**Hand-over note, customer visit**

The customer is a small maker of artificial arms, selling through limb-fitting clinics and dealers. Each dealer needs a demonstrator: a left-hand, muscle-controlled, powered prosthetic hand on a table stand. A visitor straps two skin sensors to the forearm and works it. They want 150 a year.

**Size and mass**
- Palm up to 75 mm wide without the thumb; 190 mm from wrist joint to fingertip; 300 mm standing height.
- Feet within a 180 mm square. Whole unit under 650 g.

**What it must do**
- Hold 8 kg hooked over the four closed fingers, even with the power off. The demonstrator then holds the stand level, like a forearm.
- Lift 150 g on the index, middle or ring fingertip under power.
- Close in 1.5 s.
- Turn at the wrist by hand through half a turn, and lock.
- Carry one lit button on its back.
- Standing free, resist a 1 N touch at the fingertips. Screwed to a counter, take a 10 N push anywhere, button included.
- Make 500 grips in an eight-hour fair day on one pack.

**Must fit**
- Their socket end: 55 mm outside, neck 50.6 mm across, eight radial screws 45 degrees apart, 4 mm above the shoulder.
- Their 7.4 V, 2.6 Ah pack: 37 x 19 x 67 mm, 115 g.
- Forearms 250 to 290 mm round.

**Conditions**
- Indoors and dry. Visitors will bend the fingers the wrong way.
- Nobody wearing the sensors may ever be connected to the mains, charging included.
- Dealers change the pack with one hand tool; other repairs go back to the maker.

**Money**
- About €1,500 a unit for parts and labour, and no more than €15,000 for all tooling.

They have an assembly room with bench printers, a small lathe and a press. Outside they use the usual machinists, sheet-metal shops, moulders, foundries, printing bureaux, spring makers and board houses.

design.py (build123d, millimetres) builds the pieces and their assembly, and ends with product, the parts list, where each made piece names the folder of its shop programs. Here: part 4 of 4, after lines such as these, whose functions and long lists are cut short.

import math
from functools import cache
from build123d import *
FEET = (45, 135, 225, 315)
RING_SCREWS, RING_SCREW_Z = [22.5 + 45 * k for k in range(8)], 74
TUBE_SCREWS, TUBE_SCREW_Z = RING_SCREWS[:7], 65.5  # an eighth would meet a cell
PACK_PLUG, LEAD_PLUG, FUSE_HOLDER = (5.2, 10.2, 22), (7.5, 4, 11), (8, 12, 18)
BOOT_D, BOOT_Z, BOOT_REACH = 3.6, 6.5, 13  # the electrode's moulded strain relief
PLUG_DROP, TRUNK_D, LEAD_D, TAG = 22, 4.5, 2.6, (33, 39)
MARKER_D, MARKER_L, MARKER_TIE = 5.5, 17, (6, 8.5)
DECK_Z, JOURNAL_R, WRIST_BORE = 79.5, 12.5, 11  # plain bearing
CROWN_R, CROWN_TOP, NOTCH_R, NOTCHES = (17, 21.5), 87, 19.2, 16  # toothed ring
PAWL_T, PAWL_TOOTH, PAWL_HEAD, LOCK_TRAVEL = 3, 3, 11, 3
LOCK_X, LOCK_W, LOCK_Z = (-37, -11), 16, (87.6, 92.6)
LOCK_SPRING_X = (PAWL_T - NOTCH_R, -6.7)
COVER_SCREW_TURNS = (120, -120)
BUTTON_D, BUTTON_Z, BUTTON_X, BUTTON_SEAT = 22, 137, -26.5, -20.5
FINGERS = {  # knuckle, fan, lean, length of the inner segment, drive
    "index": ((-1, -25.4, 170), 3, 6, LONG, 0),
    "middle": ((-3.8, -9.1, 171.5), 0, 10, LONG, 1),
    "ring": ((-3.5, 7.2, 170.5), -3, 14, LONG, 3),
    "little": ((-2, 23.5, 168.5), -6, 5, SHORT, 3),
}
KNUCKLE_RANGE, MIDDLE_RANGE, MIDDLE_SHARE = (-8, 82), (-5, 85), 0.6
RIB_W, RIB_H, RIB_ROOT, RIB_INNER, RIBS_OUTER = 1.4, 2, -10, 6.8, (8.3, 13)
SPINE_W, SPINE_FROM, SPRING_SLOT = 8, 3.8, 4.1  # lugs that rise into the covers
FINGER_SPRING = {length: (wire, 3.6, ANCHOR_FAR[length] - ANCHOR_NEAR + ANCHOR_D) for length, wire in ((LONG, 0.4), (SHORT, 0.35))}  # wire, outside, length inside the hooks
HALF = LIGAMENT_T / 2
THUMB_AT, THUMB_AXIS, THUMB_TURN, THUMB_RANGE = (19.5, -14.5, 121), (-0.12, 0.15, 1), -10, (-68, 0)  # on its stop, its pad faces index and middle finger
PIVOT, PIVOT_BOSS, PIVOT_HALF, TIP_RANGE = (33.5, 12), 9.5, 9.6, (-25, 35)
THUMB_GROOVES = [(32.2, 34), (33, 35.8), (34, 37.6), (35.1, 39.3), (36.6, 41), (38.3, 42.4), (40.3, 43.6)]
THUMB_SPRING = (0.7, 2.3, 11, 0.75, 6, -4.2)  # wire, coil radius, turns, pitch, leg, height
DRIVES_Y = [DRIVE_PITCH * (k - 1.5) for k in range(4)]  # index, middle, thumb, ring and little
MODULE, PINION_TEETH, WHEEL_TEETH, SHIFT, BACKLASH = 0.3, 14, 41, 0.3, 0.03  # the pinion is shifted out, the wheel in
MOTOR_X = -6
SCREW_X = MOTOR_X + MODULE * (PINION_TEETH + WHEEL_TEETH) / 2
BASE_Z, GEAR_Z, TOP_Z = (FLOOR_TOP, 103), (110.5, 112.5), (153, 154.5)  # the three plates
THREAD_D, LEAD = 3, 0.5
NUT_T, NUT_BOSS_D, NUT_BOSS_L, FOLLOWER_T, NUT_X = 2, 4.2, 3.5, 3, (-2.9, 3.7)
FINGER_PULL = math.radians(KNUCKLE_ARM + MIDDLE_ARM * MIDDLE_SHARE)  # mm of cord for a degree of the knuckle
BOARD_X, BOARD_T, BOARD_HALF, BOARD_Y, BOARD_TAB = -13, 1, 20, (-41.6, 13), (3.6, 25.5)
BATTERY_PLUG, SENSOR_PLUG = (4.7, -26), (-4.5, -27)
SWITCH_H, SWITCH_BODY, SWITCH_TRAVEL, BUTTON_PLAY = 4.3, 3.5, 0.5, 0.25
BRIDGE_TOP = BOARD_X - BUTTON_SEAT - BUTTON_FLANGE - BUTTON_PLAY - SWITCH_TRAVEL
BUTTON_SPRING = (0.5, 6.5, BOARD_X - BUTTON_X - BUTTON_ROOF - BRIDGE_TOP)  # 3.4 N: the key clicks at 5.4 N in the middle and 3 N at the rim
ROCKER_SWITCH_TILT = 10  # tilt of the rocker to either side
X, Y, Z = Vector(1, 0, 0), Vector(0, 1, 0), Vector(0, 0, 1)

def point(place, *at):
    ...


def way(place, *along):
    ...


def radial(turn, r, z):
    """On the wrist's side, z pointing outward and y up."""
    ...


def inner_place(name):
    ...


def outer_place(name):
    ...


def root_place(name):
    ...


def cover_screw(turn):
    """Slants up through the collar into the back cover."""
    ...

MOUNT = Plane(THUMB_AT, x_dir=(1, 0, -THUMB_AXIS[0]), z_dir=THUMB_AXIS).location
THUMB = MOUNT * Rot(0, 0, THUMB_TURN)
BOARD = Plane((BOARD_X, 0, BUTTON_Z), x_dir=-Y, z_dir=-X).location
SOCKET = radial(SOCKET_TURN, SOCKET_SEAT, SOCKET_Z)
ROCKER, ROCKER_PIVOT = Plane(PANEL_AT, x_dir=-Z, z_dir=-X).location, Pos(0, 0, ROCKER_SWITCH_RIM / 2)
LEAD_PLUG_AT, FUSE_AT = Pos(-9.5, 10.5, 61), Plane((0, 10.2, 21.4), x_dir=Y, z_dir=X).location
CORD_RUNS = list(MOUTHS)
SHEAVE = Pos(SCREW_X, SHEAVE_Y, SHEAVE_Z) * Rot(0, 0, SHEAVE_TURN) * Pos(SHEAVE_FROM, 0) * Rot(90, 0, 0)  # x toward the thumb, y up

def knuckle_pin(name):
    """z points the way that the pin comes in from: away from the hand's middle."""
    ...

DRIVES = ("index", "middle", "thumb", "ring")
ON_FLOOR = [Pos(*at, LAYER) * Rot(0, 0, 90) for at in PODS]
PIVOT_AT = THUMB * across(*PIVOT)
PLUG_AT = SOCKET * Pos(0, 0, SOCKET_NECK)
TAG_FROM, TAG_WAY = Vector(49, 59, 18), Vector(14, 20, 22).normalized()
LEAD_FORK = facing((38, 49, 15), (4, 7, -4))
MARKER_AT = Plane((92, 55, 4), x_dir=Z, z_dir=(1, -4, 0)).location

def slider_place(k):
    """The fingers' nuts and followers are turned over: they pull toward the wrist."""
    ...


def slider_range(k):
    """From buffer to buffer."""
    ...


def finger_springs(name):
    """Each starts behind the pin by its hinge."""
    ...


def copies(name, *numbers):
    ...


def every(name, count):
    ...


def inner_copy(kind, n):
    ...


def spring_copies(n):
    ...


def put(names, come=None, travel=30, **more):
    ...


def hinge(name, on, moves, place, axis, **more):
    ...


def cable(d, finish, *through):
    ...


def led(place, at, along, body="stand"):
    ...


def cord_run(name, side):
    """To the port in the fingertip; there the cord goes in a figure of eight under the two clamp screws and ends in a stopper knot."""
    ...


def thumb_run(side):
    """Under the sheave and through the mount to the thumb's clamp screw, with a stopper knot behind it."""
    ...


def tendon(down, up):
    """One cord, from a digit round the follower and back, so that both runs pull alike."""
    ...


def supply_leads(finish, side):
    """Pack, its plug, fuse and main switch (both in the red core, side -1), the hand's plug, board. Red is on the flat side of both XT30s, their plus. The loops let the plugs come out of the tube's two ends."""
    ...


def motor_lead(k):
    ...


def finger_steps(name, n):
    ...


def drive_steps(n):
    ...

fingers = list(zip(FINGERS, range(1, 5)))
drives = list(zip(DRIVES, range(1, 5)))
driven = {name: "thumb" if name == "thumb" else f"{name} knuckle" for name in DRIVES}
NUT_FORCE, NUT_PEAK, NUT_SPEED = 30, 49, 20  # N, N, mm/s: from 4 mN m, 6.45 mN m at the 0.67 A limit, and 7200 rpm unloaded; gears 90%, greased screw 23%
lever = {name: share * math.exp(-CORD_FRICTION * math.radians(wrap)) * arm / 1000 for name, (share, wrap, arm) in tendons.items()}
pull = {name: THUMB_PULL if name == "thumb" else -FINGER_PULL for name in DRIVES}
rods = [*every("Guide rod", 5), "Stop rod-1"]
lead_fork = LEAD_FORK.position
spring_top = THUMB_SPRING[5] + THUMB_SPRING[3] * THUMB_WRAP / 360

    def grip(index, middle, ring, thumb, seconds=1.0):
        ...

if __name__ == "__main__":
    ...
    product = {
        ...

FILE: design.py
        "joins": [
            *[[copy, "Stand tube-1", "press"] for copy in every("Foot insert", 4) + every("Hatch insert", 2)], *[[copy, "Wrist collar-1", "press"] for copy in every("Retainer insert", 4)],
            ["Main switch-1", "Stand tube-1", "snap"], *[[copy, "Main switch-1", "press"] for copy in every("Switch receptacle", 2)],
            ["Battery pad-1", "Battery hatch-1", "glue"], ["Sensor plug-1", "Sensor socket-1", "press"],  # the jack's contact springs hold the plug
            # Three ends are sewn round their bars with bar tacks; the fourth is threaded through the prong and slides to tighten the band.
            *[join for n in (1, 2) for join in ([f"Electrode-{n}", f"Pod shell-{n}", "glue"], [f"Strap-{n}", f"Pod shell-{n}", "sew"], [f"Strap-{n}", f"Buckle prong-{n}", "tie"],
                                                [f"Buckle strap-{n}", f"Pod shell-{n}", "sew"], [f"Buckle strap-{n}", f"Buckle-{n}", "sew"],
                                                [f"Wrist insert-{n}", "Wrist collar-1", "press"], [f"Mount insert-{n}", "Chassis-1", "press"])],
            ["Pawl-1", "Lock button-1", "glue"], ["Palm pad-1", "Chassis-1", "glue"], ["Thumb pad-1", "Thumb tip-1", "glue"], ["Thumb pin-1", "Thumb mount-1", "press"], ["Pivot insert-1", "Thumb tip-1", "press"],
            ["Turning pin-1", "Chassis-1", "glue"], ["Pivot cap-1", "Thumb tip-1", "press"],
            *[[copy, "Main board-1", "solder"] for copy in ("Switch body-1", "Battery connector-1", "Sensor connector-1", *every("Motor connector", 4))],
            *[[copy, plate, "stake"] for copy in rods for plate in ("Gear plate-1", "Top plate-1")],  # they tie the plates together against the buffers
            *[[copy, "Top plate-1", "glue"] for copy in [*every("Bush", 4), *every("Cord eyelet", 5), "Cord guide-1"]], *[[copy, "Gear plate-1", "glue"] for copy in every("Journal bush", 4)],
            *[[f"Pinion-{n}", f"Motor shaft-{n}", "glue"] for _, n in drives],  # retaining compound
            *[[f"Wheel pin-{n}", f"{seat}-{n}", "press"] for _, n in drives for seat in ("Wheel", "Lead screw")],  # with the base plate off, a screw turns out downward and frees its nut
            *[join for _, n in fingers for join in ([inner_copy("pad", n), inner_copy("phalanx", n), "glue"], [f"Fingertip-{n}", f"Outer phalanx-{n}", "glue"])],
            *[[f"Anchor pin-{4 * n - 3 + k}", seat, "glue"] for _, n in fingers for k, seat in enumerate(("Knuckle piece-1", inner_copy("phalanx", n), inner_copy("phalanx", n), f"Outer phalanx-{n}"))],
        ],
        "joints": [
            hinge("wrist", "stand", "palm", Pos(0, 0, DECK_Z + 2), Z, range=[-90, 90], after={"wrist lock": LOCK_TRAVEL}, holds_by=["Pawl-1", "Wrist ring-1"]),
            {"name": "wrist lock", "type": "slide", "on": "palm", "moves": "lock", "at": [-NOTCH_R, 0, sum(LOCK_Z) / 2], "axis": X, "range": [0, LOCK_TRAVEL]},
            {"name": "button", "type": "slide", "on": "palm", "moves": "button", "at": [BUTTON_SEAT, 0, BUTTON_Z], "axis": X, "range": [0, BUTTON_PLAY + SWITCH_TRAVEL]},
            {"name": "key", "type": "slide", "on": "palm", "moves": "key", "at": point(BOARD, 0, 0, BOARD_T + SWITCH_BODY), "axis": X, "range": [0, SWITCH_TRAVEL]},
            hinge("main switch", "stand", "rocker", ROCKER * ROCKER_PIVOT, Y, range=[-2 * ROCKER_SWITCH_TILT, 0], holds_by=["Main rocker-1", "Main switch-1"]),
            hinge("sheave", "palm", "sheave", SHEAVE, Z),  # an idler
            *[joint for name, n in fingers for joint in (
                hinge(f"{name} knuckle", "palm", f"{name} inner", inner_place(name), Y, range=KNUCKLE_RANGE, after={"thumb": THUMB_RANGE[0], "wrist": 0}),  # the wrist is locked, in any of its notches
                hinge(f"{name} middle joint", f"{name} inner", f"{name} outer", outer_place(name), Y, range=MIDDLE_RANGE))],
            hinge("thumb", "palm", "thumb base", THUMB, Z, range=THUMB_RANGE),
            hinge("thumb tip", "thumb base", "thumb end", PIVOT_AT, Z, range=TIP_RANGE, holds_by=["Thumb tip-1", "Thumb base-1"]),  # 530 N between cheek and tongue: about 0.7 N m
            *[joint for k, name in enumerate(DRIVES) for joint in (
                hinge(f"{name} rotor", "palm", f"{name} rotor", Pos(MOTOR_X, DRIVES_Y[k], GEAR_Z[1]), Z),
                hinge(f"{name} screw", "palm", f"{name} screw", Pos(SCREW_X, DRIVES_Y[k], GEAR_Z[0]), Z),
                *[{"name": f"{name} {kind}", "type": "slide", "on": "palm", "moves": f"{name} {kind}", "at": point(slider_place(k), 0, 0, NUT_T), "axis": Z, "range": slider_range(k)} for kind in ("nut", "follower")])],
        ],
        "stops": [
            *[{"joint": "wrist", "at": at, "between": ["Retainer-1", "Wrist ring-1"]} for at in (-90, 90)],
            {"joint": "wrist lock", "at": 0, "between": ["Pawl-1", "Wrist ring-1"]}, {"joint": "wrist lock", "at": LOCK_TRAVEL, "between": ["Lock button-1", "Wrist collar-1"]},
            {"joint": "button", "at": 0, "between": ["Button cap-1", "Back cover-1"]}, {"joint": "key", "at": SWITCH_TRAVEL, "between": ["Switch button-1", "Switch body-1"]},
            {"joint": "button", "at": BUTTON_PLAY + SWITCH_TRAVEL, "between": ["Button cap-1", "Button bridge-1"]},
            {"joint": "thumb", "at": THUMB_RANGE[1], "between": ["Thumb base-1", "Thumb mount-1"]},
            *[{"joint": "thumb tip", "at": at, "between": ["Thumb tip-1", "Thumb base-1"]} for at in TIP_RANGE],
        ],
        # The force runs from rotor to screw, nut, follower, cord and knuckle; the couples name it from the knuckle back
        # One cord closes both joints of a finger, and ring and little finger together, as far as each is free to go
        "couples": [
            *[couple for name, n in drives for couple in (
                {"follows": f"{name} nut", "drive": driven[name], "ratio": pull[name], "cable": True},
                {"follows": f"{name} screw", "drive": f"{name} nut", "ratio": -360 / LEAD, "between": [f"Lead screw-{n}", f"Drive nut-{n}"]},
                {"follows": f"{name} rotor", "drive": f"{name} screw", "ratio": -WHEEL_TEETH / PINION_TEETH, "between": [f"Pinion-{n}", f"Wheel-{n}"]})],
            {"follows": "little knuckle", "drive": "ring nut", "ratio": -1 / FINGER_PULL, "cable": True},
            *[{"follows": f"{name} middle joint", "drive": f"{name} knuckle", "ratio": MIDDLE_SHARE, "cable": True} for name in FINGERS],
        ],
        "followers": [{"joint": "key", "between": ["Switch button-1", "Button cap-1"], "toward": -1},
                      *[{"joint": f"{name} follower", "between": [f"Follower-{n}", f"Drive nut-{n}"], "toward": -1 if name == "thumb" else 1} for name, n in drives]],
        # A ligament is both hinges of its finger. Its middle is clamped in the inner segment. As the tendon bends it, its root stays with the palm and its end goes with the outer segment.
        "limbs": [limb for name, n in fingers for length in [FINGERS[name][3]] for limb in (
            {"name": f"{name} ligament root", "of": inner_copy("ligament", n), "box": [[-15, -9, -8], [-0.6, 9, 3]], "at": inner_place(name).position, "axis": way(inner_place(name), Y), "range": [-KNUCKLE_RANGE[1], -KNUCKLE_RANGE[0]]},
            {"name": f"{name} ligament end", "of": inner_copy("ligament", n), "box": [[length + 0.6, -9, -14], [length + 18, 9, 3]], "at": outer_place(name).position, "axis": way(inner_place(name), Y), "range": MIDDLE_RANGE})],
        "loops": [{"between": [f"{name} ligament {end}", body], "at": point(place, x, 0, -HALF), "axis": way(place, Y)}  # a cross rib in its groove
                  for name in FINGERS for end, body, place, x in (("root", "palm", root_place(name), RIB_ROOT), ("end", f"{name} outer", outer_place(name), RIBS_OUTER[1]))],
        "drives": [{"joint": driven[name], "by": [f"Motor-{n}", f"Motor shaft-{n}"], "speed": round(NUT_SPEED / abs(pull[name])),
                    **{key: round(force * lever[name], 2) for key, force in (("rated", NUT_FORCE), ("peak", NUT_PEAK))}} for name, n in drives],
        # The rated 8 kg hangs in the closed fingers: 0.4 N m a knuckle, 44 N a cord, 89 N on the screw and thrust bearing that ring and little finger share.
        # What a fingertip lifts by its motor is an estimate.
        "tools": [{"on": "Chassis-1", "at": [25, 0, 150], "payload_kg": 8}, *[{"on": f"Fingertip-{n}", "at": point(outer_place(name), 37, 0, -6), "payload_kg": 0.15} for name, n in fingers[:3]],
                  {"on": "Thumb pad-1", "at": point(THUMB, THUMB_GROOVES[3][0], 0, THUMB_GROOVES[3][1]), "payload_kg": 0.15}],
        "springs": [
            {"copy": "Lock spring-1", "from": ["lock", [LOCK_SPRING_X[0], 0, sum(LOCK_Z) / 2]], "to": ["palm", [LOCK_SPRING_X[1], 0, sum(LOCK_Z) / 2]]},
            {"copy": "Button spring-1", "from": ["palm", point(BOARD, 0, 0, BRIDGE_TOP)], "to": ["button", point(BOARD, 0, 0, BRIDGE_TOP + BUTTON_SPRING[2])]},
            {"copy": "Thumb spring-1", "from": ["thumb base", point(THUMB, THUMB_SPRING[4], -THUMB_SPRING[1], THUMB_SPRING[5])], "to": ["palm", point(MOUNT, -THUMB_SPRING[1], THUMB_SPRING[4], spring_top)]},
            *[{"copy": spring_copies(n)[k], "from": [body, place.position], "to": [f"{name} inner", point(place, 0, 0, FINGER_SPRING[FINGERS[name][3]][2])]}
              for name, n in fingers for k, (body, place) in enumerate(zip(("palm", f"{name} outer"), finger_springs(name)))],
        ],
        # Rails: VBAT 7.4 V from the pack, 1.7 A with all motors at their rating and 2.7 A with all at their limit, by the pack's plug, the 3 A fuse, the 6 A main switch, the hand's plug and 0.34 mm2 leads to J1 and the board's own fuse;
        # +3V3, 60 mA, from the board's regulator; +3V3_EMG, 7 mA, from a second regulator behind 220 ohms, so a short at the jack draws 38 mA and leaves the controller running.
        # The main switch cuts drives and all else. The pack has one plug and is taken out to be charged, so no charger is ever joined to the electrodes.
        # Motors 1 to 4, 0.9 A at stall: one half of a DRV8411 each, limited to 0.67 A and measured by the controller, by their six-core leads to J3 to J6; the same leads feed the encoders from +3V3 and bring A and B to the controller. It lets motor 4 exceed its rated 0.42 A for the length of a lift, 3 s at most.
        # Electrodes: +3V3_EMG (on the jack's tip, which makes last), ground and one analogue input each, by the pod leads, the jack, the lead plug and the sensor lead to J2. Each line has an ESD diode; each input has a pull-down,
        # which reads "rest" when unplugged, and a 10k, 100 nF filter. The controller moves only while their supply current is right. Button, lamps, buzzer and radio are on the board. There is no brake or fan.
        "cables": [
            *[tendon(cord_run(*CORD_RUNS[k]), cord_run(*CORD_RUNS[k + 1])) for k in (0, 2, 4)], tendon(thumb_run(-1), thumb_run(1)),
            *[motor_lead(k) for k in range(4)],
            *supply_leads("red plastic", -1), *supply_leads("black plastic", 1),
            cable(1.6, "grey plastic", led(SOCKET, (0, -9, -5), -Y), ("stand", (14, 11.5, 42), (0, -0.2, -1)), ("stand", (3, 8.3, 30), -X), ("stand", (-5, 8.5, 37), (-0.2, 0, 1)), ("stand", (-7, 9.5, 46), (-0.3, 0, 1)),
                  led(LEAD_PLUG_AT, (0, 0, -LEAD_PLUG[2] / 2), Z)),
            cable(1.6, "grey plastic", led(LEAD_PLUG_AT, (0, 0, LEAD_PLUG[2] / 2), Z), ("stand", (-5, 6, 73.8), (2, -2, 1)), ("stand", (-2, 1.5, 80), Z), ("palm", (1, 2.2, 88), Z), ("palm", (-8, 2.6, 97.5), -X),
                  ("palm", point(BOARD, SENSOR_PLUG[0], SENSOR_PLUG[1] - 3.1, BOARD_T + 1.5), Z)),
            cable(TRUNK_D, "black rubber", ("stand", point(PLUG_AT, 0, -PLUG_DROP, 10), -Z), led(LEAD_FORK, Z * -6, Z), led(LEAD_FORK, Z, Z)),
            cable(LEAD_D, "black rubber", ("stand", lead_fork, (6, 7, -1)), ("stand", TAG_FROM, TAG_WAY), ("stand", TAG_FROM + TAG_WAY * TAG[0], TAG_WAY), ("stand", (82, 90, 72), (5, 0, 3)), ("stand", (120, 78, 88), (5, -3, 0)),
                  ("stand", (158, 45, 72), (1, -3, -5)), ("stand", (130, 18, 26), (-2, -1, -5)), ("stand", point(ON_FLOOR[1], 0, BOOT_REACH, BOOT_Z), X)),
            cable(LEAD_D, "black rubber", ("stand", lead_fork, (3, 7, -2)), ("stand", (62, 82, 9), (1, 0.2, 0)), led(MARKER_AT, Z * 0, Z), led(MARKER_AT, Z * MARKER_L, Z), ("stand", point(ON_FLOOR[0], 0, BOOT_REACH, BOOT_Z), X)),
        ],
        "order": [
            put("Stand tube-1"),
            *[put(f"{name}-{n}", way(radial(turn, 1, 0), Z), 20) for n, turn in enumerate(FEET, 1) for name in ("Foot insert", "Foot washer", "Foot", "Foot screw")],
            put(every("Hatch insert", 2), -Z, 10), put("Sensor socket-1", path=[way(SOCKET, -Z) * 6, Z * 20]), put("Socket nut-1", way(SOCKET, Z), 10),
            {"group": "switch", "steps": [put(["Main switch-1", "Main rocker-1"]), put(every("Switch receptacle", 2), X, 10)]}, put("@switch", -X, 35),  # its leads are drawn out through the cut-out and plugged on first
            put("Pack fuse-1", -Z, 30), put(["Pack plug-2", "Lead plug-1"], Z, 35), put("Stand sleeve-1", Z, 25),
            *[put(f"Tube screw-{n}", way(radial(turn, 1, 0), Z), 10) for n, turn in enumerate(TUBE_SCREWS, 1)],
            {"group": "hand", "steps": [
                put("Chassis-1"), put(every("Mount insert", 2), way(MOUNT, -X), 30), put("Palm pad-1", X, 40),
                {"group": "sheave", "steps": [put("Turning pin-1"), put("Sheave-1", way(SHEAVE, Z), 8)]}, put("@sheave", way(SHEAVE, -X), 30),
                {"group": "thumb end", "steps": [put("Thumb tip-1"), put("Thumb pad-1", way(THUMB, -1, 0, 1), 20), put("Pivot insert-1", way(PIVOT_AT, -Z), 10)]},
                {"group": "thumb root", "steps": [put("Thumb base-1"), put("Thumb spring-1", way(THUMB, -X), 15), put("Thumb clamp screw-1", way(THUMB, Y), 20),
                                                  *[put(copy, way(PIVOT_AT, Z), 15) for copy in ("Pivot washer-1", *every("Disc spring", 2))]]},
                {"group": "thumb", "steps": [
                    put("Thumb mount-1"), put(every("Mount screw", 2), way(MOUNT, X), 15), put("@thumb root", way(MOUNT, X), 20), put("Thumb pin-1", way(MOUNT, -Z), 40),
                    put("@thumb end", way(THUMB, 1, 0, 1), 30), put("Pivot screw-1", way(PIVOT_AT, Z), 25), put("Pivot cap-1", way(PIVOT_AT, Z), 10)]},
                put("@thumb", way(MOUNT, X), 30),  # its two screws are driven now, with the thumb swung open
                {"group": "block", "steps": [
                    put("Gear plate-1"), put("Stop sleeve-1", Z, 10), *[put(copy, Z, 10) for copy in every("Buffer spring", 6)], put(rods, Z, 15),
                    put(every("Journal bush", 4), Z, 50), put(every("Spacer", 4), -Z, 10), put(copies("Spacer screw", 5, 6, 7, 8), Z, 10),
                    *[step for _, n in drives for step in drive_steps(n)],
                    put("Base plate-1", -Z, 10), put(every("Spacer screw", 4), -Z, 12),
                    put(copies("Follower", 1, 2, 4), Z, 30), put(every("Drive nut", 4), Z, 40), put("Follower-3", Z, 40),
                    *[put(copy, Z, 15) for copy in every("Buffer spring", 12)[6:]],
                    {"group": "top plate", "steps": [put("Top plate-1"), put(every("Bush", 4), Z, 10)]}, put("@top plate", Z, 10),
                    put([*every("Cord eyelet", 5), "Cord guide-1"], Z, 10)]},  # the ceramics are bonded once the rods are riveted
                put("@block", -X, 40), put(every("Block screw", 2), -Z, 15),  # the cords are strung on the bench, fed into the chassis, and drawn up as the block slides home
                *[step for name, n in fingers for step in finger_steps(name, n)],
                {"group": "knuckles", "steps": [put("Knuckle piece-1"), *[put(f"Anchor pin-{4 * n - 3}", path=[way(knuckle_pin(name), Z) * (SPINE_W + 0.1), way(inner_place(name), X) * 15]) for name, n in fingers]]},
                put("@knuckles", way(root_place("middle"), Z), 30),
                *[step for name, n in fingers for step in (
                    put(f"Knuckle screw-{n}", way(root_place(name), Z), 25), put(spring_copies(n), way(inner_place(name), 0.2, 0, 1), 20),
                    put(f"Outer cover-{n}", way(outer_place(name), Z), 20), put(f"Outer screw-{n}", way(outer_place(name), Z), 15),
                    put(inner_copy("cover", n), way(inner_place(name), 0.2, 0, 1), 25), put(f"Inner screw-{n}", way(inner_place(name), Z), 15))],
                put("Thumb cover-1", way(THUMB, Y), 15), put("Thumb cover screw-1", way(THUMB, Y), 15),
                {"group": "board", "steps": [put("Main board-1"), put(["Switch body-1", "Switch button-1"], -X, 10), put([*every("Motor connector", 4), "Battery connector-1", "Sensor connector-1"], -X, 10)]},
                put("@board", -X, 20), put(every("Board screw", 3), -X, 15),
                {"group": "wrist", "steps": [
                    put("Wrist collar-1"), put(every("Retainer insert", 4), -Z, 10), put("Wrist insert-1", -Y, 25), put("Wrist insert-2", Y, 25), put("Lock spring-1", -X, 30), put("Lock button-1", -X, 25), put("Pawl-1", -Z, 15),
                    put("Wrist ring-1", -Z, 15), put("Wrist shim-1", -Z, 15), put("Wave washer-1", -Z, 15), put("Retainer-1", -Z, 15), put(every("Retainer screw", 4), -Z, 20)]},
                put("@wrist", -X, 60), put("Wrist bolt-1", -Y, 25), put("Wrist bolt-2", Y, 25),
                {"group": "back", "steps": [put("Back cover-1"), *[put(names, X, 25) for names in ("Button cap-1", "Button spring-1", "Button bridge-1", every("Bridge screw", 2))]]},
                put("@back", -X, 35), put(every("Back screw", 2), -X, 15),
                *[put(f"Collar screw-{n}", way(cover_screw(turn), Z), 16) for n, turn in enumerate(COVER_SCREW_TURNS, 1)]]},
            put("@hand", Z, 20),
            *[put(f"Ring screw-{n}", way(radial(turn, 1, 0), Z), 10) for n, turn in enumerate(RING_SCREWS, 1)],
            put("Battery-1", -Z, 75), put("Pack plug-1", -Z, 20),
            {"group": "hatch", "steps": [put("Battery hatch-1"), put("Battery pad-1", Z, 10)]}, put("@hatch", -Z, 10), put(every("Hatch screw", 2), -Z, 10),
            put("Sensor plug-1", way(SOCKET, Z), 20), put("Lead ferrule-1", way(LEAD_FORK, -Z), 10), put("Lead tag-1", TAG_WAY, 40), put("Lead marker-1", way(MARKER_AT, Z), 20),
            *[step for n in (1, 2) for step in (
                {"group": f"pod {n}", "steps": [put(f"Pod shell-{n}"), put(f"Electrode-{n}", -Z, 15), put([f"Buckle-{n}", f"Buckle prong-{n}"], Z, 10),
                                                put(f"Buckle strap-{n}", in_place="threaded"), put(f"Strap-{n}", in_place="threaded")]}, put(f"@pod {n}", Z, 20))],
        ],
        "show": [
            {"light": True, "seconds": 0.3}, grip(-8, -8, -8, THUMB_RANGE[0], 0.7), grip(80, 80, 80, THUMB_RANGE[0], 1.2), grip(-8, -8, -8, THUMB_RANGE[0], 1.2), grip(0, 0, 0, 0, 0.6), grip(49, 46, 78, 0, 1),
            {"move": {"wrist lock": LOCK_TRAVEL}, "seconds": 0.2}, {"move": {"wrist": -90}, "seconds": 0.8}, {"move": {"wrist": 0}, "seconds": 0.8}, {"move": {"wrist lock": 0}, "seconds": 0.2}, grip(0, 0, 0, 0, 0.7),
        ],
        "spec": {"grams": 535, "volts": 7.4,  # hand 322, pack 115; stand, plug and pods estimated at 98
                 "loads": [{"joint": "wrist", "newton_metres": 2}, *[{"joint": f"{name} knuckle", "newton_metres": 0.4} for name in FINGERS],  # all from the 8 kg
                           {"on": "Drive nut-4", "newtons": 89, "way": Z}, {"on": "Chassis-1", "newtons": 78.5, "way": -X, "at": [18, 0, 150]}]},  # the last with the forearm level
    }
